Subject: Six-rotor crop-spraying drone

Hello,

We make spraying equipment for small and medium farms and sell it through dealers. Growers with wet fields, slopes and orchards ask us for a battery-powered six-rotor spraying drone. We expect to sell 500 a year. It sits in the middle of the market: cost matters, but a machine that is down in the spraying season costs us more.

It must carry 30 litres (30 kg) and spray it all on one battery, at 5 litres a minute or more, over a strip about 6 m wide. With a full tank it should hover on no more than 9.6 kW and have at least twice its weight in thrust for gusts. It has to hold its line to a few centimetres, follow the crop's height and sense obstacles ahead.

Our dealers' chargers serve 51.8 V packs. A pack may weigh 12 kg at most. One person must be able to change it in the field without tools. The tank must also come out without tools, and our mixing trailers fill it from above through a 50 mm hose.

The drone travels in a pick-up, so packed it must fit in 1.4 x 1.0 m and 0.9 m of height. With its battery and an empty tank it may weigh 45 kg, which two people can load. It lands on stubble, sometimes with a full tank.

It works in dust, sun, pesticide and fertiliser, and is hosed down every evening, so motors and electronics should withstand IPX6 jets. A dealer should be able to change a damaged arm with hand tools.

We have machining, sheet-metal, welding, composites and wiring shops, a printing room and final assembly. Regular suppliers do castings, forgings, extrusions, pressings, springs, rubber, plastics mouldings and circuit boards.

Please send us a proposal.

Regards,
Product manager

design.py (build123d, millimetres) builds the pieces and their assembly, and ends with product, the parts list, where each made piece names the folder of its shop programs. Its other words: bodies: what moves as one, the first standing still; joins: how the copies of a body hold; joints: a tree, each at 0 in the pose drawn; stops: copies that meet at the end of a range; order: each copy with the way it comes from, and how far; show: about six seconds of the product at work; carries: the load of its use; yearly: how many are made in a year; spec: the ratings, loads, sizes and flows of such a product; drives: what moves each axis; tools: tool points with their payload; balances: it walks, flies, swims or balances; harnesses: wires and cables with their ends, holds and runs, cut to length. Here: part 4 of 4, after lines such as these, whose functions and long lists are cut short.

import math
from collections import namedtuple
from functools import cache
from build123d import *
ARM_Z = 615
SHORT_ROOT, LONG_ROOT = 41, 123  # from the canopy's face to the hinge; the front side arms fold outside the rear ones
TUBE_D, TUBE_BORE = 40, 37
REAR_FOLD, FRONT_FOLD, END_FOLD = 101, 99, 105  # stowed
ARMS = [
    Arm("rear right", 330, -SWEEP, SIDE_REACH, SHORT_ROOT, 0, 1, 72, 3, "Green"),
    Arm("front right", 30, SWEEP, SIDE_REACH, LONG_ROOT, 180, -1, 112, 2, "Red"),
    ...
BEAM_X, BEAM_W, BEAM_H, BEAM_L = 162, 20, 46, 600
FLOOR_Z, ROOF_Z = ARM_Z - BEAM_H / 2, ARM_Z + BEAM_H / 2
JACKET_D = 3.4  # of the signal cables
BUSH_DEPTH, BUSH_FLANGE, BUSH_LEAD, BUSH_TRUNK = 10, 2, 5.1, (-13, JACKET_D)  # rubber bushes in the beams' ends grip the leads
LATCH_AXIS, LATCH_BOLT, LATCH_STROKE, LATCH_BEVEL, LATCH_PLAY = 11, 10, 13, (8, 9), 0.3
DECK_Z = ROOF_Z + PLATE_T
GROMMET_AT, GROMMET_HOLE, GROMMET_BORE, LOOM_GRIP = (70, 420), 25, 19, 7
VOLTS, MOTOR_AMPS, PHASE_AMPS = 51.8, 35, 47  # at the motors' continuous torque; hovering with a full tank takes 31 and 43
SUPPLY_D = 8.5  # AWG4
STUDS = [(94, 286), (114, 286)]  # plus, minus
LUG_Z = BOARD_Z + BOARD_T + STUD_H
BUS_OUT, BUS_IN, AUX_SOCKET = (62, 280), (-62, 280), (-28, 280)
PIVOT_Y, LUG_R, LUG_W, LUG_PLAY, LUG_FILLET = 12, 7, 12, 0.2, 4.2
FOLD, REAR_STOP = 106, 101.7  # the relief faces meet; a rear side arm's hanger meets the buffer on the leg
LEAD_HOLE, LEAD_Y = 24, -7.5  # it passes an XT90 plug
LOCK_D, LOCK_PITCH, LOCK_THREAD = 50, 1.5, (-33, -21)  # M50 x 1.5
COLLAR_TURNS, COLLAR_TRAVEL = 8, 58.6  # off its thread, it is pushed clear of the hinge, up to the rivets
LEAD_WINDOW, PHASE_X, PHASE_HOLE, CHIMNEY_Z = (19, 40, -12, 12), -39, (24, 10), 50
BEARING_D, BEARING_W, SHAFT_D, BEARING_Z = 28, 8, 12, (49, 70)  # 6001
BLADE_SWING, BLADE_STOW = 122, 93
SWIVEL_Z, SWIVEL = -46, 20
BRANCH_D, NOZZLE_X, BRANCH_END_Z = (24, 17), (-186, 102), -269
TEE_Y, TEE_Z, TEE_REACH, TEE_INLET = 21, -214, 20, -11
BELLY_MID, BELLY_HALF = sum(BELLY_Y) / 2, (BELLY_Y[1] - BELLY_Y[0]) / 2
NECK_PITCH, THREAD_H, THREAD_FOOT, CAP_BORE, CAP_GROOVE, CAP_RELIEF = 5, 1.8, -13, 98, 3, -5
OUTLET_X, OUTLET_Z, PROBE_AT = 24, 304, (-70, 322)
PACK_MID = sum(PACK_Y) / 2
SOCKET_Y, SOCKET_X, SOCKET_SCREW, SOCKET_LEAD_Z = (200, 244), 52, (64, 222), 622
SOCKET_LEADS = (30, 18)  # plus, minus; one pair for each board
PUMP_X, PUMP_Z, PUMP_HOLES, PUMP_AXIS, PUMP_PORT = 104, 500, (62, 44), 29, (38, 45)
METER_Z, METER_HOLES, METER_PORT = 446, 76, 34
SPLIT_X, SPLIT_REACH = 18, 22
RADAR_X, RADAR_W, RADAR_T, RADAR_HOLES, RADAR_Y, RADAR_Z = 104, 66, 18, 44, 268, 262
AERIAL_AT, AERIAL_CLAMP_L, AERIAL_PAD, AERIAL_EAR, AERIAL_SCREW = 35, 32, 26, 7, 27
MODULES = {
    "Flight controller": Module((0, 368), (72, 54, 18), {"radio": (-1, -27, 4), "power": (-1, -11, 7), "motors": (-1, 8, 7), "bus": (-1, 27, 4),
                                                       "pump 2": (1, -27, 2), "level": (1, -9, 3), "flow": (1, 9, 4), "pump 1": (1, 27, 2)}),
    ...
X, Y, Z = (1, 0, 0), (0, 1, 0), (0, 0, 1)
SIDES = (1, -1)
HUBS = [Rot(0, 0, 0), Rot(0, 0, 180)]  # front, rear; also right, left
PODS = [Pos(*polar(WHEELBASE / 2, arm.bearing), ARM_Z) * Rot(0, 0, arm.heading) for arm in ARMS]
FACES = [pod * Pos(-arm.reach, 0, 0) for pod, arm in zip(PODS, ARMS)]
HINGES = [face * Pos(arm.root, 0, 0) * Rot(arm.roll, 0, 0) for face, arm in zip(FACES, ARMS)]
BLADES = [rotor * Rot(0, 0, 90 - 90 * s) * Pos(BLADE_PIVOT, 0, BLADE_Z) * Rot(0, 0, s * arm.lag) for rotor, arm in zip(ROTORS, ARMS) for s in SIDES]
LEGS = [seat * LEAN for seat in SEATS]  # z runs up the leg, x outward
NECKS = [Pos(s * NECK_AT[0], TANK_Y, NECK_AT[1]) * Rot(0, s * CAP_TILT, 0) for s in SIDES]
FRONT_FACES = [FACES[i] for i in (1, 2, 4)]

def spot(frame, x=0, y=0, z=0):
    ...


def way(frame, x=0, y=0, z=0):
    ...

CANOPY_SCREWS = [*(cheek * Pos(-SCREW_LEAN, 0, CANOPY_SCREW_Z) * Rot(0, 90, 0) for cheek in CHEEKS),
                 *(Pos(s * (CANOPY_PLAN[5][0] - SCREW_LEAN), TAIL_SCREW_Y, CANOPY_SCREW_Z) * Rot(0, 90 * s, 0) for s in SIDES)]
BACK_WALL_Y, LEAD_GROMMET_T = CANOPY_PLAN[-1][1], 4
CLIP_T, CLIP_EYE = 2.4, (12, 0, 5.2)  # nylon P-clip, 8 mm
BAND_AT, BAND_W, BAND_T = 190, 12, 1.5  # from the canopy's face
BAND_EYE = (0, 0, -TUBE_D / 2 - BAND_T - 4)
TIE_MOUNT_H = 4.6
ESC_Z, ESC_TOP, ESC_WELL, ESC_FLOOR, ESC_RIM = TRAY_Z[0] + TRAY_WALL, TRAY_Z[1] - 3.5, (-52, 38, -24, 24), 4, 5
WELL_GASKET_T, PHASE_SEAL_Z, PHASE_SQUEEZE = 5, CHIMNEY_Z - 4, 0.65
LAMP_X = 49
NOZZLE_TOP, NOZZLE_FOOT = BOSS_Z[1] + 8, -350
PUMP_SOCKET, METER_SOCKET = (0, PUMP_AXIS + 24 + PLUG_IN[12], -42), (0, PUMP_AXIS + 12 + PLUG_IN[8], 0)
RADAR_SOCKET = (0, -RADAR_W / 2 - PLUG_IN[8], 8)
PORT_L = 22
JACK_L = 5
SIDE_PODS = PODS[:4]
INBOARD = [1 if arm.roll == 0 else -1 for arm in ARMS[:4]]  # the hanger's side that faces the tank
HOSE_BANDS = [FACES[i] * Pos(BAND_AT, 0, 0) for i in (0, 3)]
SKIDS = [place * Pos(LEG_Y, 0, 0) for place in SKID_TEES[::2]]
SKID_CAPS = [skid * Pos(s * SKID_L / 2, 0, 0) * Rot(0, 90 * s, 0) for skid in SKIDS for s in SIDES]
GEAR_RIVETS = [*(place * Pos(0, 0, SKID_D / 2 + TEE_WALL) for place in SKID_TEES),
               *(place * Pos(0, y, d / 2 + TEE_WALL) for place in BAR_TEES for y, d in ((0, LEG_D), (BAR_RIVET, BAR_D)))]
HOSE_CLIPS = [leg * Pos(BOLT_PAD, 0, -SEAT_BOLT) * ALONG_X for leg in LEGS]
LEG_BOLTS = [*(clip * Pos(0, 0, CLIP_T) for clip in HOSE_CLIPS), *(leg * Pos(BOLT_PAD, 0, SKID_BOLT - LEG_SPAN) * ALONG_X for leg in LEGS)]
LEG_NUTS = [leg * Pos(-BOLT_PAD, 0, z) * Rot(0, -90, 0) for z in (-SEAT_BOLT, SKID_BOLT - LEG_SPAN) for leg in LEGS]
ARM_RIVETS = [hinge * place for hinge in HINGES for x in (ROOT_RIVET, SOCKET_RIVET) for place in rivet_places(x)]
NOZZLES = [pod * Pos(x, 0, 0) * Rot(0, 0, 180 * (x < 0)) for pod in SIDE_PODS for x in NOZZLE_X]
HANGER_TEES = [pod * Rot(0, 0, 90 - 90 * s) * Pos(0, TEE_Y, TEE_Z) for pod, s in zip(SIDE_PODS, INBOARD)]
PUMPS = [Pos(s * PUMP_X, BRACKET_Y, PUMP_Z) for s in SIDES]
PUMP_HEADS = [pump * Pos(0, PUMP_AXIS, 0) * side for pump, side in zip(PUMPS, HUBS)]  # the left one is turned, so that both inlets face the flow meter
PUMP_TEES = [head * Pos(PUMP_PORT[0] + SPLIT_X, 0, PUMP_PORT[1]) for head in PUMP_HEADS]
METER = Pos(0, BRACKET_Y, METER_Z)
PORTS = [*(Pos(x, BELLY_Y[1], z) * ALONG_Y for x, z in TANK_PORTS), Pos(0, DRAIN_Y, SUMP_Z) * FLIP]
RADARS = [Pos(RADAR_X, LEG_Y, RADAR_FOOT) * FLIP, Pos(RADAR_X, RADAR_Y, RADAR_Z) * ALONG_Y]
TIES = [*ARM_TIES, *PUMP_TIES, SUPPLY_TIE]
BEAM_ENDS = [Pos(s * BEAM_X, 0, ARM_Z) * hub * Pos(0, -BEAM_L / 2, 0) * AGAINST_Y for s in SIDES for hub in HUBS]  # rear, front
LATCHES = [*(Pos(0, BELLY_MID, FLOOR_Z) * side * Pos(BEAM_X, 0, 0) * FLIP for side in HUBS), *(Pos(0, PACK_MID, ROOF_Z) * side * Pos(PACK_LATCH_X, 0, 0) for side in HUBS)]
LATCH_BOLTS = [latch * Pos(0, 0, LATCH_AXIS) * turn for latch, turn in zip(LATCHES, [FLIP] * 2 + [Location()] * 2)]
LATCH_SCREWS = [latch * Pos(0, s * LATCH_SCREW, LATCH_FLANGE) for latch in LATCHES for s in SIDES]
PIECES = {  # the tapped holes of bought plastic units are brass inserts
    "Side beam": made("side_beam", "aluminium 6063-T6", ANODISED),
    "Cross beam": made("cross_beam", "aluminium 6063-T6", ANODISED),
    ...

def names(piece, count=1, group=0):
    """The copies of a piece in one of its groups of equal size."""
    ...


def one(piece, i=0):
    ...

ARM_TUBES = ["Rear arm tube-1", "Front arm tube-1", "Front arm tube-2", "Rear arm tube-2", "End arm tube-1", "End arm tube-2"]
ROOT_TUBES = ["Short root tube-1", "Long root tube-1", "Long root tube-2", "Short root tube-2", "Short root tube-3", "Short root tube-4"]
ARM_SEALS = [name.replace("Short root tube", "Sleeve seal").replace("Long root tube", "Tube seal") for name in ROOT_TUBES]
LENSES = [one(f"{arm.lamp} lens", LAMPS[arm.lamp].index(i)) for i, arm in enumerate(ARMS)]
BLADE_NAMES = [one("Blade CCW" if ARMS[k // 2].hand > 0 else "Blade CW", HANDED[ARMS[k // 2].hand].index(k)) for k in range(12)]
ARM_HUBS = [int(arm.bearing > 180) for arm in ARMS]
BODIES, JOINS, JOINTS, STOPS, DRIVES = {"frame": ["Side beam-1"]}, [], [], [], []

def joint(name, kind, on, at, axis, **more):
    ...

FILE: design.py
def stowed(arm):
    """Before an arm folds, its collar is undone and its blades are laid together along it."""
    park = arm.hand * ((arm.heading + 90 - arm.prop + 90) % 180 - 90)
    fold = BLADE_STOW * math.copysign(1, math.sin(math.radians(arm.prop - arm.heading))) - arm.lag
    return {f"{arm.name} lock.turn": 360 * COLLAR_TURNS, f"{arm.name} lock.slide": COLLAR_TRAVEL, f"{arm.name} rotor": park, f"{arm.name} blade 1": fold, f"{arm.name} blade 2": fold}


for i, arm in enumerate(ARMS):
    limb, lock, rotor, hanger = (f"{arm.name} {part}" for part in ("arm", "lock", "rotor", "hanger"))
    BODIES[limb] = [ARM_TUBES[i], LENSES[i], *(one(p, i) for p in ("Hinge socket", "Motor mount", "Clamp cap", "Lamp module", "Speed controller", "Well gasket", "Motor base", "Stator carrier", "Stator", "Stator winding", "Phase seal")),
                    *names("Arm rivet", 2, 2 * i + 1), *names("Clamp screw", 4, i), *names("Base screw", 4, i), *names("Carrier screw", 3, i), *names("Bearing outer ring", 2, i)]
    BODIES[lock] = [one("Lock collar", i)]
    BODIES[rotor] = [*(one(p, i) for p in ("Bell", "Magnet ring", "Rotor shaft", "Wave washer", "Circlip", "Blade holder", "Blade strap")), *names("Bearing inner ring", 2, i), *names("Holder screw", 4, i),
                     *names("Blade sleeve", 2, i), *names("Blade bolt", 2, i), *names("Blade washer", 2, i), *names("Blade washer", 2, 6 + i)]
    knuckle = [one("Hinge socket", i), one("Hinge root", i)]
    fold, stop = {0: (REAR_STOP, ["Hanger cover-1", "Leg buffer-1"]), 3: (REAR_STOP, ["Hanger shell-4", "Leg buffer-2"])}.get(i, (FOLD, knuckle))
    # The collar holds the open arm. The pivot's friction holds a folded one against 7 N at its motor or a tilt of 24 degrees, and brakes an end arm's fall
    joint(limb, "hinge", "frame", spot(HINGES[i], y=PIVOT_Y), way(HINGES[i], z=1), range=[0, fold], after=stowed(arm), holds_by=[one("Friction washer", i), one("Hinge socket", i)])
    # The collar is a screw for its first turns and a free slide after them
    joint(lock, "turn-slide", limb, spot(HINGES[i]), way(HINGES[i], 1), range={"turn": [0, 360 * COLLAR_TURNS], "slide": [0, COLLAR_TRAVEL]})
    joint(rotor, "hinge", limb, spot(PODS[i], z=BEARING_Z[1]), (0, 0, arm.hand))
    STOPS += [{"joint": limb, "at": 0, "between": knuckle}, {"joint": limb, "at": fold, "between": stop}]
    STOPS += [{"joint": f"{lock}.slide", "at": at, "between": [one("Lock collar", i), stop]} for at, stop in ((0, one("Hinge socket", i)), (COLLAR_TRAVEL, one("Arm rivet", 4 * i + 2)))]
    DRIVES.append({"joint": rotor, "by": [one("Stator", i), one("Magnet ring", i)], "rated": 5.5, "peak": 11.5, "speed": 25200})  # at 70 kg it hovers at 2730 rpm on 5 N m
    for k in (2 * i, 2 * i + 1):
        blade = f"{arm.name} blade {k % 2 + 1}"
        BODIES[blade] = [BLADE_NAMES[k], one("Friction ring", k)]
        joint(blade, "hinge", rotor, spot(BLADES[k]), (0, 0, SIDES[k % 2]), range=[-BLADE_SWING - arm.lag, BLADE_SWING - arm.lag], holds_by=[one("Blade washer", 12 + k), one("Friction ring", k)])
    JOINS += [[one("Friction washer", i), one("Hinge root", i), "glue"], [one("Root pin", i), one("Root saddle", i), "press"], [one("Root pin", 6 + i), one("Root clamp", i), "press"],
              [one("Hinge root", i), ROOT_TUBES[i], "glue"], [one("Hinge socket", i), ARM_TUBES[i], "glue"], [one("Root saddle", i), ROOT_TUBES[i], "clamp"], [one("Root clamp", i), ROOT_TUBES[i], "clamp"],
              [one("Motor mount", i), ARM_TUBES[i], "clamp"], [one("Clamp cap", i), ARM_TUBES[i], "clamp"], [one("Clamp cap", i), LENSES[i], "clamp"], [one("Lamp module", i), LENSES[i], "glue"],
              [ARM_SEALS[i], one("Hinge root", i) if arm.root == SHORT_ROOT else ROOT_TUBES[i], "press"], [one("Well gasket", i), one("Speed controller", i), "glue"], [one("Phase seal", i), one("Motor base", i), "press"],
              [one("Speed controller", i), one("Motor mount", i), "glue"], [one("Stator", i), one("Stator carrier", i), "glue"], [one("Magnet ring", i), one("Bell", i), "glue"],
              [one("Rotor shaft", i), one("Bell", i), "press"], *([ring, one("Stator carrier", i), "press"] for ring in names("Bearing outer ring", 2, i)),
              [one("Bearing inner ring", 2 * i + 1), one("Rotor shaft", i), "press"]]  # a push fit, kept between its balls and the wave washer
    if i < len(SIDE_PODS):
        BODIES[limb] += [one("Hanger fork", i), one("Swivel bolt", i), one("Swivel nut", i), *names("Fork screw", 2, i)]
        BODIES[hanger] = [*(one(p, i) for p in ("Hanger shell", "Hanger cover", "Hanger tee", "Tee screw")), *names("Shell screw", 3, i), *names("Nozzle body", 2, i), *names("Nozzle cap", 2, i)]
        joint(hanger, "hinge", limb, spot(PODS[i], z=SWIVEL_Z), way(PODS[i], y=1), range=[-SWIVEL, SWIVEL], holds_by=[one("Hanger fork", i), one("Hanger shell", i)])
        JOINS.append([one("Crossbar tee", i), one("Crossbar", i in (1, 2)), "press"])
        STOPS += [{"joint": hanger, "at": s * SWIVEL, "between": [one("Hanger shell", i), one("Hanger fork", i)]} for s in SIDES]
for i, side in enumerate(("right", "left")):
    BODIES[f"rear {side} arm"].append(one("Hose band", i))
    BODIES[f"{side} cap"] = [one(p, i) for p in ("Tank cap", "Cap gasket", "Vent valve")]
    joint(f"{side} cap", "screw", "frame", spot(NECKS[i]), way(NECKS[i], z=1), pitch=NECK_PITCH, range=[0, 1440], comes_out=True)
    JOINS += [[one("Vent valve", i), one("Tank cap", i), "snap"], [one("Cap gasket", i), one("Tank cap", i), "press"], ["Tank-1", one("Side beam", i), "rests"],
              [one("Leg buffer", i), one("Leg", 3 * i), "glue"], [one("Hose band", i), one("Rear arm tube", i), "press"],
              [one("Terminal shroud", i), one("Power board", i), "glue"], *([bush, one("Side beam", i), "press"] for bush in names("Beam bush", 2, i)),
              *([seal, one("Lower plate", i), "glue"] for seal in (one("Rim seal", i), one("Back seal", i), ("Notch blank-1", "Lead grommet-1")[i])),
              [one("Pump tee", i), one("Pump head", i), "press"], *([one("Aerial clamp", k + i), one("Long root tube", i), "clamp"] for k in (0, 2)), *([cap, one("Skid", i), "press"] for cap in names("Skid cap", 2, i))]
for seal, fitting in zip(names("Port seal", 4), [*names("Tank outlet", 2), "Level probe-1", "Drain plug-1"]):
    JOINS += [[seal, "Tank-1", "press"], [fitting, seal, "press"]]
JOINS += [[one("Terminal screw", k), one("Power board", k // 2), "solder"] for k in range(4)]
JOINS += [[one("Plate pin", k), one("Side beam", k // 4 % 2), "press"] for k in range(16)]
JOINS += [[one(module), "Upper plate-1", "glue"] for module in MODULES]  # the modules sit on adhesive pads
JOINS += [[one("Tie mount", k), base, "glue"] for k, base in enumerate([*(one("Lower plate", hub) for hub in ARM_HUBS), *names("Pump head", 2), "Lower plate-2"])]
LATCH_NAMES = [f"{side} {unit} latch" for unit in ("tank", "battery") for side in ("right", "left")]
for k, latch in enumerate(LATCH_NAMES):  # they snap shut by themselves, and stay open when pulled out
    BODIES[latch], pair = [one("Latch bolt", k)], [one("Latch bolt", k), one("Latch body", k)]
    joint(latch, "slide", "frame", spot(LATCH_BOLTS[k]), way(LATCHES[k], 1), range=[0, LATCH_STROKE], holds_by=pair)
    STOPS += [{"joint": latch, "at": at, "between": pair} for at in (0, LATCH_STROKE)]
UNLATCHED = dict.fromkeys(LATCH_NAMES[2:], LATCH_STROKE)
BODIES["battery"] = ["Battery-1", "Battery head-1", "Battery handle-1", *names("Pack contact", 4)]
joint("battery", "slide", "frame", [0, PACK_MID, ROOF_Z], Z, range=[0, 290], comes_out=True, after=UNLATCHED, holds_by=["Latch bolt-3", "Battery head-1"])
STOPS.append({"joint": "battery", "at": 0, "between": ["Battery head-1", "Battery guide-1"]})


# Order of assembly

BELOW, BACK = (0, 0, -1), (0, -1, 0)


def put(what, source=None, travel=40):
    return {"put": [what] if isinstance(what, str) else what, **({"from": list(source), "travel": travel} if source else {})}


def drive(piece, places, first=0, travel=30):
    """Screws, nuts or rivets, each along its own axis."""
    return [put(one(piece, first + k), way(place, z=1), travel) for k, place in enumerate(places)]


def group(name, source, travel, *steps):
    return [{"group": name, "steps": list(steps)}, put("@" + name, source, travel)]


def root_steps(i):
    out = way(PODS[i], 1)
    return group(f"root {i + 1}", Z, 80, put(ROOT_TUBES[i]), put(one("Hinge root", i), out, 70), put(ARM_SEALS[i], way(PODS[i], -1), 110), *drive("Arm rivet", ARM_RIVETS[4 * i:4 * i + 2], 4 * i),
                 put(one("Collar seal", i), out, 60), put(one("Friction washer", i), out))


def arm_steps(i):
    out, inward = way(PODS[i], 1), way(PODS[i], -1)
    lower, upper = ([one("Bearing outer ring", k), one("Bearing inner ring", k)] for k in (2 * i, 2 * i + 1))
    rotor = group(f"rotor {i + 1}", Z, 60, put(one("Bell", i)), put(one("Rotor shaft", i), Z, 60), put(one("Magnet ring", i), BELOW, 60))
    return [
        *group(f"arm {i + 1}", out, 40, put(ARM_TUBES[i]), put(one("Hinge socket", i), inward, 100)),
        *(put(name, way(HINGES[i], z=1), 50) for name in (one("Pivot bush", i), one("Disc spring", i), one("Pivot shim", i), one("Pivot screw", i))),
        put(one("Lock collar", i), out, 720), *drive("Arm rivet", ARM_RIVETS[4 * i + 2:4 * i + 4], 4 * i + 2),
        put(one("Motor mount", i), Z), put(one("Speed controller", i), Z), put(one("Well gasket", i), Z), *group(f"lamp {i + 1}", BELOW, 30, put(LENSES[i]), put(one("Lamp module", i), inward)),
        put(one("Clamp cap", i), BELOW), put(names("Clamp screw", 4, i), BELOW), rotor[0],
        *group(f"motor {i + 1}", Z, 40, put(one("Stator carrier", i)), put(lower, BELOW), put(upper, Z), put([one("Stator", i), one("Stator winding", i), one("Phase seal", i)], Z),
               put(one("Wave washer", i), Z), rotor[1], put(one("Circlip", i), BELOW), put(one("Motor base", i), BELOW), put(names("Carrier screw", 3, i), BELOW)),
        put(names("Base screw", 4, i), BELOW, 20)]


def propeller_steps(i):
    layers = [names("Blade sleeve", 2, i), names("Blade washer", 2, i), BLADE_NAMES[2 * i:2 * i + 2], names("Friction ring", 2, i), names("Blade washer", 2, 6 + i), one("Blade strap", i), names("Blade bolt", 2, i)]
    return group(f"propeller {i + 1}", Z, 40, put(one("Blade holder", i)), *(put(layer, Z) for layer in layers))


def hanger_steps(i):
    side = way(PODS[i], y=1)
    nozzles = [put([one("Nozzle body", k), one("Nozzle cap", k)], side) for k in (2 * i, 2 * i + 1)]
    return [
        put(one("Hanger fork", i), BELOW), put(names("Fork screw", 2, i), BELOW),
        *group(f"hanger {i + 1}", BELOW, 50, put(one("Hanger shell", i)), *nozzles, put(one("Hanger cover", i), side), put(names("Shell screw", 3, i), side),
               put(one("Hanger tee", i), way(HANGER_TEES[i], y=1)), put(one("Tee screw", i), way(HANGER_TEES[i], y=1))),
        put(one("Swivel bolt", i), side, 50), put(one("Swivel nut", i), way(PODS[i], y=-1))]


def past_latches(step, first):
    """What is put pushes its pair of latches aside."""
    return {**step, "aside": {one("Latch bolt", k): way(LATCHES[k], LATCH_STROKE) for k in (first, first + 1)}}


def tank_steps():
    """It is fitted out and leak-tested first, and drops in whole."""
    tank, drop_in = group("tank", Z, 480, put("Tank-1"), put(names("Port seal", 3), Y), put([*names("Tank outlet", 2), *names("Outlet elbow", 2), "Level probe-1"], Y), put("Port seal-4", BELOW), put("Drain plug-1", BELOW))
    return [tank, past_latches(drop_in, 0)]


def cap_steps(i):
    up, down = way(NECKS[i], z=1), way(NECKS[i], z=-1)
    cap, screw_on = group(f"cap {i + 1}", up, 25, put(one("Tank cap", i)), put(one("Cap gasket", i), down), put(one("Vent valve", i), up))
    return [cap, {**screw_on, "lead": NECK_PITCH, "at": spot(NECKS[i])}]


ORDER = [
    put("Cross beam-1"),
    *(step for i, s in enumerate(SIDES) for step in (put(one("Side beam", i), (s, 0, 0)), put(one("Battery guide", i), Z, 60),
                                                        put([name for k in (0, 2, 4) for name in names("Beam sleeve", 2, i + k)], (s, 0, 0)), put(names("Tank buffer", 2, i), (-s, 0, 0)),
                                                        put(names("Cross screw", 2, i) + names("Guide screw", 2, i) + names("Buffer screw", 2, i), (s, 0, 0)))),
    *drive("Beam bush", BEAM_ENDS),
    put(names("Leg seat", 4), BELOW), put(names("Seat screw", 8), BELOW),
    put(names("Lower plate", 2), BELOW, 80), put(names("Plate pin", 8), BELOW), put(names("Plate screw", 12), BELOW),
    put([*names("Canopy post", 4), *names("Standoff", 10), *names("Floor grommet", 2), *names("Blind grommet", 2), *names("Tie mount", 6), "Tie mount-9"], Z),
    put(names("Rim seal", 2), BELOW, 10), put(names("Back seal", 2), Z, 60), put(["Notch blank-1", "Lead grommet-1"], Z),
    put(["Battery socket-1", *names("Socket contact", 4)], Z),
    put([*names("Post screw", 4), *names("Board screw", 10), *names("Socket screw", 2)], BELOW),
    put("Pump bracket-1", BELOW), put(names("Bracket screw", 4), Z), put(names("Bracket nut", 4), BELOW, 15),
    *(step for i in (0, 1) for step in group(f"board {i + 1}", Z, 60, put(one("Power board", i)), put(names("Terminal screw", 2, i), Z), put(one("Terminal shroud", i), Z))),
    put(names("Board screw", 10, 1), Z), put(names("Terminal washer", 4), Z), put(names("Terminal nut", 4), Z),
    put(names("Root saddle", 6), Z), put(names("Saddle screw", 24), BELOW), *(step for i in range(6) for step in root_steps(i)),
    put(names("Root pin", 6), BELOW), put(names("Root clamp", 6), Z), put(names("Root bolt", 24), Z),
    *(step for i in range(6) for step in arm_steps(i)),
    put(names("Upper plate", 2), Z), put(names("Plate pin", 8, 1) + names("Root pin", 6, 1), Z), put(names("Plate screw", 12, 1), Z), put(names("Deck screw", 24), Z),
    put([*names("Grommet", 2), *map(one, MODULES)], Z),
    put(names("Aerial clamp", 2), Z), put(names("Aerial clamp", 2, 1), BELOW), put(names("Aerial screw", 2), Z), put(names("Aerial screw", 2, 1), BELOW),
    put(names("Position aerial", 2), Z), put(names("Whip aerial", 2), BELOW),
    *(step for i in (0, 1) for step in group(f"pump {i + 1}", Y, 80, put(one("Pump", i)), put(one("Pump head", i), Z), put(names("Pump head screw", 4, i), Z, 50))),
    put("Flow meter-1", Y, 80), put(names("Pump screw", 10), BACK, 20), put(names("Tie mount", 2, 3), Y),
    *(put(one("Pump tee", i), (s, 0, 0)) for i, s in enumerate(SIDES)),
    *(step for i, (a, b) in enumerate(((0, 3), (2, 1))) for step in (
        put(one("Leg", a), way(LEGS[a], z=-1), 80),
        *group(f"crossbar {i + 1}", way(LEGS[a], z=-1), 300, put(one("Crossbar", i)), *(put(one("Crossbar tee", k), way(LEGS[k], 1)) for k in (a, b))),
        put(one("Leg", b), way(LEGS[b], z=-1), 420))),
    *(put(one("Leg buffer", i), way(leg, 1)) for i, leg in enumerate(LEGS[::3])),
    *(step for i in (0, 1) for step in group(f"skid {i + 1}", way(LEGS[2 * i], z=-1), 70, put(one("Skid", i)), *(put(one("Skid tee", 2 * i + k), way(SKIDS[i], -s), 180) for k, s in enumerate(SIDES)),
                                             *drive("Skid cap", SKID_CAPS[2 * i:2 * i + 2], 2 * i, 50))),
    *drive("Hose clip", HOSE_CLIPS), *drive("Leg bolt", LEG_BOLTS, travel=50), *drive("Leg nut", LEG_NUTS, travel=15), *drive("Gear rivet", GEAR_RIVETS),
    put("Radar bracket-1", BELOW), put("Terrain radar-1", BELOW), put(names("Radar bolt", 2), Z), put("Forward radar-1", Y), put(names("Radar screw", 2), BACK),
    *(step for i in range(4) for step in hanger_steps(i)), {**put(names("Hose band", 2)), "in_place": "wound"},
    put(names("Canopy", 2), Z, 150), *drive("Canopy screw", [hub * screw for hub in HUBS for screw in CANOPY_SCREWS]),
    *(put([one("Latch body", k), one("Latch bolt", k)], way(latch, z=1)) for k, latch in enumerate(LATCHES)), *drive("Latch screw", LATCH_SCREWS),
    *tank_steps(), *cap_steps(0), *cap_steps(1),
    *(step for i in range(6) for step in propeller_steps(i)), put(names("Holder screw", 24), Z),
    past_latches(put(BODIES["battery"], Z, 360), 2),
]


# Wiring
# 51.8 V, 185 A hovering and 215 A without end: from the pack's socket to the studs of a distribution board in each hub, and by XT90 through each
#   arm to its speed controller, which drives the motor's three phases and the lamp. An arm's peak of 110 A lasts seconds, and warms its leads by
#   2 K in each; the flight controller holds the sum to the socket's 300 A. The front board's 4 A fuses feed the pumps and the power module.
# 12 V, 1.5 A of the power module's 3: on three contacts to the flight controller and, along the CAN leads, to the hub, whose fused ports feed
#   the positioning module and the radars.
# 5 V, 1 A: from the flight controller to the receiver, flow meter and level probe. Its six throttle lines pass through both boards.
# There is no stop button: the transmitter disarms the motors, and pulling the pack isolates the machine.
# The spray goes from the tank through the flow meter and a pump to the two hangers of that side.

HARNESSES = []
BLACK_LEAD, WHITE_LEAD = "AWG26 black silicone", "AWG26 white silicone"
CAN = [("+12V", "red"), ("CANH", "yellow"), ("CANL", "green"), ("GND", "black")]
BOARDS = names("Power board", 2)
BEAM_RUN = BEAM_L - BUSH_DEPTH + BUSH_FLANGE + 0.2  # the leads are drawn straight from bush to bush
BULLET = {"mm2": 6, "amps": 60, "keyed": "by colour"}  # 4 mm, gold-plated
LUG = {"mm2": 25, "amps": 125, "fitted_in_place": True}  # tubular 25-5, crimped on after threading


def harness(name, after, ends, runs, holds=None, **conductors):
    """A run is its cover or the way it is laid, then its ends, free lengths, points and holds."""
    laid = [{"via": via, **({"cover": how} if isinstance(how, str) else how or {})} for how, *via in runs]
    HARNESSES.append({"name": name, "after": after, "ends": ends, "holds": holds or {}, "runs": laid, **conductors})


def end(copy, by, frame, at, out, row=None, **more):
    return {"on": copy, "by": by, "at": spot(frame, *at), "out": way(frame, *out), **({"row": way(frame, *row)} if row else {}), **more}


def hold(frame, at, along, **how):
    return {"at": spot(frame, *at), "along": way(frame, *along), **how}


def tied(mount, bundle, beside=0):
    return hold(TIES[mount], (0, beside, TIE_MOUNT_H + bundle / 2), X, tie=one("Tie mount", mount))


def points(frame, *places):
    return [spot(frame, *place) for place in places]


def socket_of(name, socket):
    (x, y), (_, d, h), sockets, _ = MODULES[name]
    side, along, pins = sockets[socket]
    return end(one(name), f"JST GH {pins}", HUBS[0], (x + along, y + side * d / 2, DECK_Z + h / 2), (0, side, 0), X, keyed="labelled")


def jack_of(name, k):
    (x, y), (_, d, h), _, jacks = MODULES[name]
    return end(one(name), "SMA", HUBS[0], (x + jacks[k], y + d / 2 + JACK_L, DECK_Z + h / 2), Y, keyed="labelled")


def straight(nets, first, second, amps=0.2):
    return [[net, f"{first}.{k + 1}", f"{second}.{k + 1}", f"AWG26 {colour} silicone", amps] for k, (net, colour) in enumerate(nets)]


def jacketed(nets, first, second, amps=0.2):
    """Stranded cores in a round jacket, on which a plug's gland or a bush closes."""
    cores = [[net, str(k + 1), str(k + 1), colour, amps] for k, (net, colour) in enumerate(nets)]
    return {"kind": f"{len(nets)}x0.09 PUR cable", "d": JACKET_D, "from": first, "to": second, "cores": cores}


def hose(name, after, size, inlet, outlet, *stations, holds=None):
    harness(name, after, {"in": inlet, "out": outlet}, [(None, "in", *stations, "out")], holds, cables=[{"kind": f"white PU hose {size[0]}x{size[1]}", "d": size[0], "from": "in", "to": "out"}])


for i, (arm, hub, k) in enumerate(zip(ARMS, ARM_HUBS, (2, 0, 2, 0, 1, 1))):
    controller = one("Speed controller", i)
    harness(f"{arm.name} arm", controller,
            {"power": {"board": BOARDS[hub], "ref": f"J{k + 3}"}, "throttle": {"board": BOARDS[hub], "ref": f"J{k + 6}", "keyed": "labelled"},
             "controller": end(controller, "lead", PODS[i], (28, 0, ESC_Z), BELOW, Y, pitch=5.5)},
            [(None, "power", 30 if k == 1 else 78, "fork"), ("twisted", "throttle", 64 if k == 1 else 82, "fork"),
             ("braid", "fork", arm.reach + 198, spot(HINGES[i], 0, LEAD_Y), spot(PODS[i], -40), "controller")],
            {"fork": tied(i, 11)},
            wires=[["GND", "power.1", "controller.2", "AWG10 black silicone", MOTOR_AMPS], ["+BAT", "power.2", "controller.3", "AWG10 red silicone", MOTOR_AMPS],
                   [f"PWM{k + 1}", "throttle.1", "controller.1", WHITE_LEAD], ["GND", "throttle.2", "controller.4", BLACK_LEAD]])
    harness(f"{arm.name} motor", controller, {"controller": end(controller, "bullet", PODS[i], (ESC_WELL[1], 0, ESC_Z + ESC_FLOOR + 6), (-1, 0, 0), Y, pitch=7, **BULLET),
                                              "winding": end(one("Phase seal", i), "lead", PODS[i], (PHASE_X, 0, PHASE_SEAL_Z), BELOW, Y, pitch=7)},
            [(None, "controller", 87, *points(PODS[i], (-6, 14, 33)), "winding")],
            wires=[[f"PHASE {net}", f"controller.{pin}", f"winding.{pin}", f"AWG10 {colour} silicone", PHASE_AMPS] for pin, net, colour in ((1, "U", "yellow"), (2, "V", "blue"), (3, "W", "orange"))])
    harness(f"{arm.name} lamp", f"@lamp {i + 1}", {"controller": end(controller, "lead", PODS[i], (35, 0, ESC_Z), BELOW, Y), "lamp": end(one("Lamp module", i), "solder", PODS[i], (LAMP_X, 0, 0), (-1, 0, 0), Y)},
            [(None, "controller", 32, "lamp")], wires=straight([("+5V", "red"), ("GND", "black")], "controller", "lamp"))


def in_bush(k, height):
    return hold(BEAM_ENDS[k], (0, height, (BUSH_FLANGE - BUSH_DEPTH) / 2), Z, by=one("Beam bush", k))


for k, net, colour in ((1, "GND", "black"), (0, "+BAT", "red")):  # in the beam the red lead lies on the black one
    up, wires = SIDES[k], [[net, "socket.1", "stud.1", f"AWG4 {colour} silicone", 3 * MOTOR_AMPS + 3]]
    front, rear = ({"socket": end("Battery socket-1", "lead", HUBS[1], (-SIDES[hub] * SOCKET_LEADS[k], SOCKET_Y[1], SOCKET_LEAD_Z), Y),
                    "stud": end(one("Terminal screw", 2 * hub + k), "ring M5", HUBS[hub], (*STUDS[k], LUG_Z), Y, Z, **LUG)} for hub in (0, 1))
    walls = [hold(HUBS[1], (-s * SOCKET_LEADS[k], BACK_WALL_Y, SOCKET_LEAD_Z), Y, by="Lead grommet-1") for s in SIDES]
    harness(f"front supply {colour}", "Board screw-20", front,
            [(None, "socket", 11, "wall", (145, 160)[k], (SOCKET_LEADS[k] + 20, -298, 624), "tie", (64, 63)[k], "rear bush"),
             ("sleeve", "rear bush", BEAM_RUN, (BEAM_X, 0, ARM_Z + up * BUSH_LEAD), "front bush"),
             (None, "front bush", (130, 93)[k], (BEAM_X - 4, 322, ARM_Z + up * BUSH_LEAD), (STUDS[k][0] + 6, 326 + 4 * up, 614), "stud")],
            {"wall": walls[0], "tie": tied(8, SUPPLY_D, up * SUPPLY_D / 2), "rear bush": in_bush(0, up * BUSH_LEAD), "front bush": in_bush(1, up * BUSH_LEAD)}, wires=wires)
    harness(f"rear supply {colour}", "Board screw-20", rear,
            [(None, "socket", 11, "wall", (150, 195)[k], *points(HUBS[1], (SOCKET_LEADS[k] + 10, 302, 625), (68, 332 + 13 * k, 622), (STUDS[k][0] - 2, 320, 612)), "stud")], {"wall": walls[1]}, wires=wires)

THROTTLES = [("PWM1", "white"), ("PWM2", "yellow"), ("PWM3", "orange"), ("GND", "black"), ("PWM4", "green"), ("PWM5", "blue"), ("PWM6", "grey")]
TRUNK = ["rear", 165, *points(HUBS[1], (*BUS_OUT, 630), (112, 316, 630), (BEAM_X - 4, 316, 606)), "rear bush", BEAM_RUN + 2, (-BEAM_X, -200, ARM_Z), (-BEAM_X, 200, ARM_Z),
         "front bush", 165, (4 - BEAM_X, 316, 606), (-112, 316, 630), (*BUS_IN, 630), "front"]
harness("throttle trunk", "Board screw-20", {"rear": {"board": BOARDS[1], "ref": "J9"}, "front": {"board": BOARDS[0], "ref": "J10", "fitted_in_place": True}}, [(None, *TRUNK)],
        {"rear bush": in_bush(2, BUSH_TRUNK[0]), "front bush": in_bush(3, BUSH_TRUNK[0])},
        cables=[jacketed([(f"PWM{k + 1}>PWM{k + 4}", THROTTLES[k][1]) for k in range(3)] + THROTTLES[3:4], "rear", "front", 0.01)])

CONVERTER = Pos(*MODULES["Power module"].at, DECK_Z) * Pos(MODULES["Power module"].size[0] / 2, 0, 9)
DECK_LAID = "Position module-1"
harness("converter supply", DECK_LAID, {"a": {"board": BOARDS[0], "ref": "J13"}, "b": end("Power module-1", "lead", CONVERTER, (0, -12, 0), X, Y)}, [("twisted", "a", 105, (-50, 283, 648), "b")],
        wires=[["GND", "a.1", "b.1", "AWG20 black silicone", 0.5], ["AUX", "a.2", "b.2", "AWG20 red silicone", 0.5]])

for name, first, second, nets, amps, length, place in (
        ("throttle lead", {"board": BOARDS[0], "ref": "J9"}, socket_of("Flight controller", "motors"), THROTTLES, 0.01, 110, (30, 296, 648)),
        ("converter lead", end("Power module-1", "lead", CONVERTER, (0, 6, 0), X, Y), socket_of("Flight controller", "power"), [*[CAN[0]] * 3, ("VSENSE", "white"), *[CAN[3]] * 3], 0.5, 125, (-40, 305, 650)),
        ("radio lead", socket_of("Receiver", "radio"), socket_of("Flight controller", "radio"), [("+5V", "red"), ("SBUS", "white"), ("TELEMETRY", "blue"), CAN[3]], 0.3, 70, (-50, 320, 650)),
        ("bus lead", socket_of("CAN hub", "bus"), socket_of("Flight controller", "bus"), CAN, 0.6, 65, (46, 320, 650)),
        ("position lead", socket_of("CAN hub", "position"), socket_of("Position module", "position"), CAN, 0.2, 42, (106, 329, 656))):
    harness(name, DECK_LAID, {"a": first, "b": second}, [("twisted" if nets is CAN else "braid", "a", length, place, "b")], wires=straight(nets, "a", "b", amps))

# A loom on each side drops through the grommets to the pump and sensors, each of which has its own plug
FIELD_PLUG = {"fitted_in_place": True, "keyed": "labelled"}
for i, (s, side) in enumerate(zip(SIDES, ("right", "left"))):
    x, y = s * GROMMET_AT[0], GROMMET_AT[1]
    ends = {"supply": {"board": BOARDS[0], "ref": f"J{i + 11}", "after": "Board screw-20"}, "speed": socket_of("Flight controller", f"pump {i + 1}"), "reading": socket_of("Flight controller", ("flow", "level")[i]),
            "pump": end(one("Pump", i), "M12 4", PUMPS[i], PUMP_SOCKET, Y, X, exit=list(Z), **FIELD_PLUG),
            "sensor": end("Level probe-1", "M8 3", PORTS[2], (0, 0, PORT_L), Z, X, after="@tank", **FIELD_PLUG) if i else end("Flow meter-1", "M8 4", METER, METER_SOCKET, Y, X, exit=list(Z), **FIELD_PLUG)}
    holds = {"deck": hold(HUBS[0], (x, y, DECK_Z - 4), BELOW), "bay": hold(HUBS[0], (x, y, FLOOR_Z + 14), BELOW),
             "floor": hold(HUBS[0], (x, y, FLOOR_Z + 1.2), BELOW, by=one("Floor grommet", i)), "tie": tied(6 + i, 8)}
    runs = [("twisted", "speed", 75, (s * 46, y, 660), "deck"), (None, "reading", 100, (s * 36, y + 10, 662), "deck"), (None, "deck", 31, "bay"), ("twisted", "supply", 135, (s * 74, 322, 632), (s * 74, 385, 628), "bay"),
            ("sleeve", "bay", 13, "floor", 135, "tie"), ("sleeve", "tie", 85, "pump"), (None, "tie", *((275, (-85, 310, 370)) if i else (155, (60, 335, 500))), "sensor")]
    wires = [["GND", "supply.1", "pump.1", "AWG20 black silicone", 1.2], [f"PUMP{i + 1}", "supply.2", "pump.2", "AWG20 red silicone", 1.2],
             [f"SPEED{i + 1}", "speed.1", "pump.3", WHITE_LEAD], ["GND", "speed.2", "pump.4", BLACK_LEAD]]
    cables = [jacketed([("+5V", "red"), *([("LEVEL", "white")] if i else [("FLOW1", "white"), ("FLOW2", "blue")]), CAN[3]], "reading", "sensor", 0.05)]
    if s > 0:
        ends |= {"terrain": socket_of("CAN hub", "terrain"), "forward": socket_of("CAN hub", "forward"),
                 "down": end("Terrain radar-1", "M8 4", RADARS[0], RADAR_SOCKET, BACK, Z, exit=[-1, 0, 0], **FIELD_PLUG), "ahead": end("Forward radar-1", "M8 4", RADARS[1], RADAR_SOCKET, BACK, X, **FIELD_PLUG)}
        holds["radars"] = hold(HUBS[0], (RADAR_X - 6, 292, 390), BELOW)
        runs += [(None, "terrain", 50, "deck"), (None, "forward", 52, "deck"), ("braid", "tie", 170, (RADAR_X - 22, 320, 460), "radars"), (None, "radars", 65, "ahead"), (None, "radars", 240, (50, 262, 250), "down")]
        cables += [jacketed(CAN, "terrain", "down"), jacketed(CAN, "forward", "ahead")]
    harness(f"{side} loom", "Radar screw-2", ends, runs, holds, wires=wires, cables=cables)

    face = FRONT_FACES[i]
    for aerial, module, leaves, up, rise, direct, across in (
            ("Position aerial", "Position module", 10, 1, [(-40, 0, 33)], 115, (255, 464, 230)),
            ("Whip aerial", "Receiver", 6, -1, [(-12, s * 17, -15), (-19, s * 25, 6), (-34, s * 32, 31)], 190, (295, 472, 150))):
        holds, route = {"tie": hold(face, (4, 0, up * (TUBE_D / 2 + 1)), (-1, 0, 0), tie=one("Long root tube", i))}, [direct, *points(face, *rise)]
        if s != up:
            holds["tape"] = hold(HUBS[0], (0, across[1], DECK_Z + 1), (-s, 0, 0), by="tape", on="Upper plate-1")
            route = [across[0], *route[1:], "tape", across[2]]
        harness(f"{side} {aerial.lower()}", "Whip aerial-2", {"aerial": end(one(aerial, i), "lead", face, (AERIAL_AT - leaves, 0, up * (AERIAL_PAD + 3)), (-1, 0, 0)), "jack": jack_of(module, i)},
                [(None, "aerial", 34 - leaves, "tie", *route, "jack")], holds, cables=[{"kind": "coax", "d": 1.4, "from": "aerial", "to": "jack"}])

    hose(f"{side} suction hose", "@tank", (10, 7), end(one("Tank outlet", i), "fitting", PORTS[i], (0, 0, PORT_L), Z), end("Flow meter-1", "fitting", METER, (s * OUTLET_X, PUMP_AXIS, -METER_PORT), BELOW), 155)
    hose(f"{side} pump hose", "@tank", (10, 7), end("Flow meter-1", "fitting", METER, (s * OUTLET_X, PUMP_AXIS, METER_PORT), Z),
         end(one("Pump head", i), "fitting", PUMP_HEADS[i], (-PUMP_PORT[0], 0, PUMP_PORT[1]), (-1, 0, 0)), 92)

for i, (arm, pod, tee_at, inboard) in enumerate(zip(ARMS, SIDE_PODS, HANGER_TEES, INBOARD)):
    rear, pump, branch = arm.root == SHORT_ROOT, i // 2, one("Hanger tee", i)
    outlet = -1 if rear == (pump == 0) else 1
    inner, outer = BAND_AT - arm.reach if rear else -330, -270
    holds = {name: hold(pod, (x, 0, -TUBE_D / 2 - 4), X, tie=ARM_TUBES[i]) for name, x in (("inner tie", inner), ("outer tie", outer))}
    if rear:
        holds["inner tie"] = hold(HOSE_BANDS[pump], BAND_EYE, X, by=one("Hose band", pump))
        holds |= {name: hold(HOSE_CLIPS[k], CLIP_EYE, Y, by=one("Hose clip", k)) for name, k in zip(("front clip", "rear clip"), ((0, 1), (3, 2))[pump])}
    hose(f"{arm.name} arm hose", "@tank", (8, 5), end(one("Pump tee", pump), "fitting", PUMP_TEES[pump], (0, outlet * SPLIT_REACH, 0), (0, outlet, 0)),
         end(branch, "fitting", tee_at, (TEE_INLET, 0, TEE_REACH + 4), Z), *((89, "front clip", 390, "rear clip", 375) if rear else (500,)),
         spot(FACES[i], 70, 50 * inboard, -105), "inner tie", 220 if rear else outer - inner + 0.5, "outer tie", 385, spot(pod, -110, 18 * inboard, -75), holds=holds)
    for k, x in enumerate(NOZZLE_X):
        toward = math.copysign(1, x) * inboard
        hose(f"{arm.name} nozzle hose {k + 1}", "@tank", (6, 4), end(branch, "fitting", tee_at, (toward * TEE_REACH, 0, 0), (toward, 0, 0)),
             end(one("Nozzle body", 2 * i + k), "fitting", pod, (x, 0, NOZZLE_TOP), Z), (200, 120)[k], spot(pod, 0.75 * x, (-12 if rear else -4, 8)[k] * inboard, TEE_Z + 8))



def pose(part, value, arms=ARMS):
    return {f"{arm.name} {part}": value for arm in arms}


SPIN = 1080
STOWED = {name: value + SPIN * name.endswith("rotor") for arm in ARMS for name, value in stowed(arm).items()}
SHOW = [
    {"move": pose("rotor", SPIN), "seconds": 2.5, "steady": True},
    {"move": {**pose("lock.turn", 360 * COLLAR_TURNS), **pose("lock.slide", LOCK_PITCH * COLLAR_TURNS)}, "seconds": 0.6},
    {"move": STOWED, "seconds": 0.8},
    {"move": {**pose("arm", REAR_FOLD, [ARMS[0], ARMS[3]]), **pose("arm", END_FOLD, ARMS[4:])}, "seconds": 1.1},
    {"move": pose("arm", FRONT_FOLD, ARMS[1:3]), "seconds": 1},
]

product = {
    "name": "Six-rotor crop-spraying drone, 30 litres",
    "yearly": 500,
    "pieces": PIECES,
    "bodies": BODIES,
    "joins": JOINS,
    "joints": JOINTS,
    "stops": STOPS,
    "drives": DRIVES,
    "balances": True,
    "tools": [{"on": "Tank-1", "at": [0, BELLY_MID, 530], "payload_kg": 30}],
    "carries": [{"on": ["Tank-1"], "newtons": 295}],
    "harnesses": HARNESSES,
    "order": ORDER,
    "show": SHOW,
    "spec": {
        "grams": 36300,
        "volts": VOLTS,
        "watts": 9600,
        "flows": [{"of": "water", "bar": 3, "in": spot(NOZZLES[0], z=NOZZLE_TOP - 2), "out": spot(NOZZLES[0], z=NOZZLE_FOOT - 20), "bore": 1}],
        "loads": [{"on": mount, "newtons": 265, "way": Z} for mount in names("Motor mount", 6)],  # peak thrust
    },
}
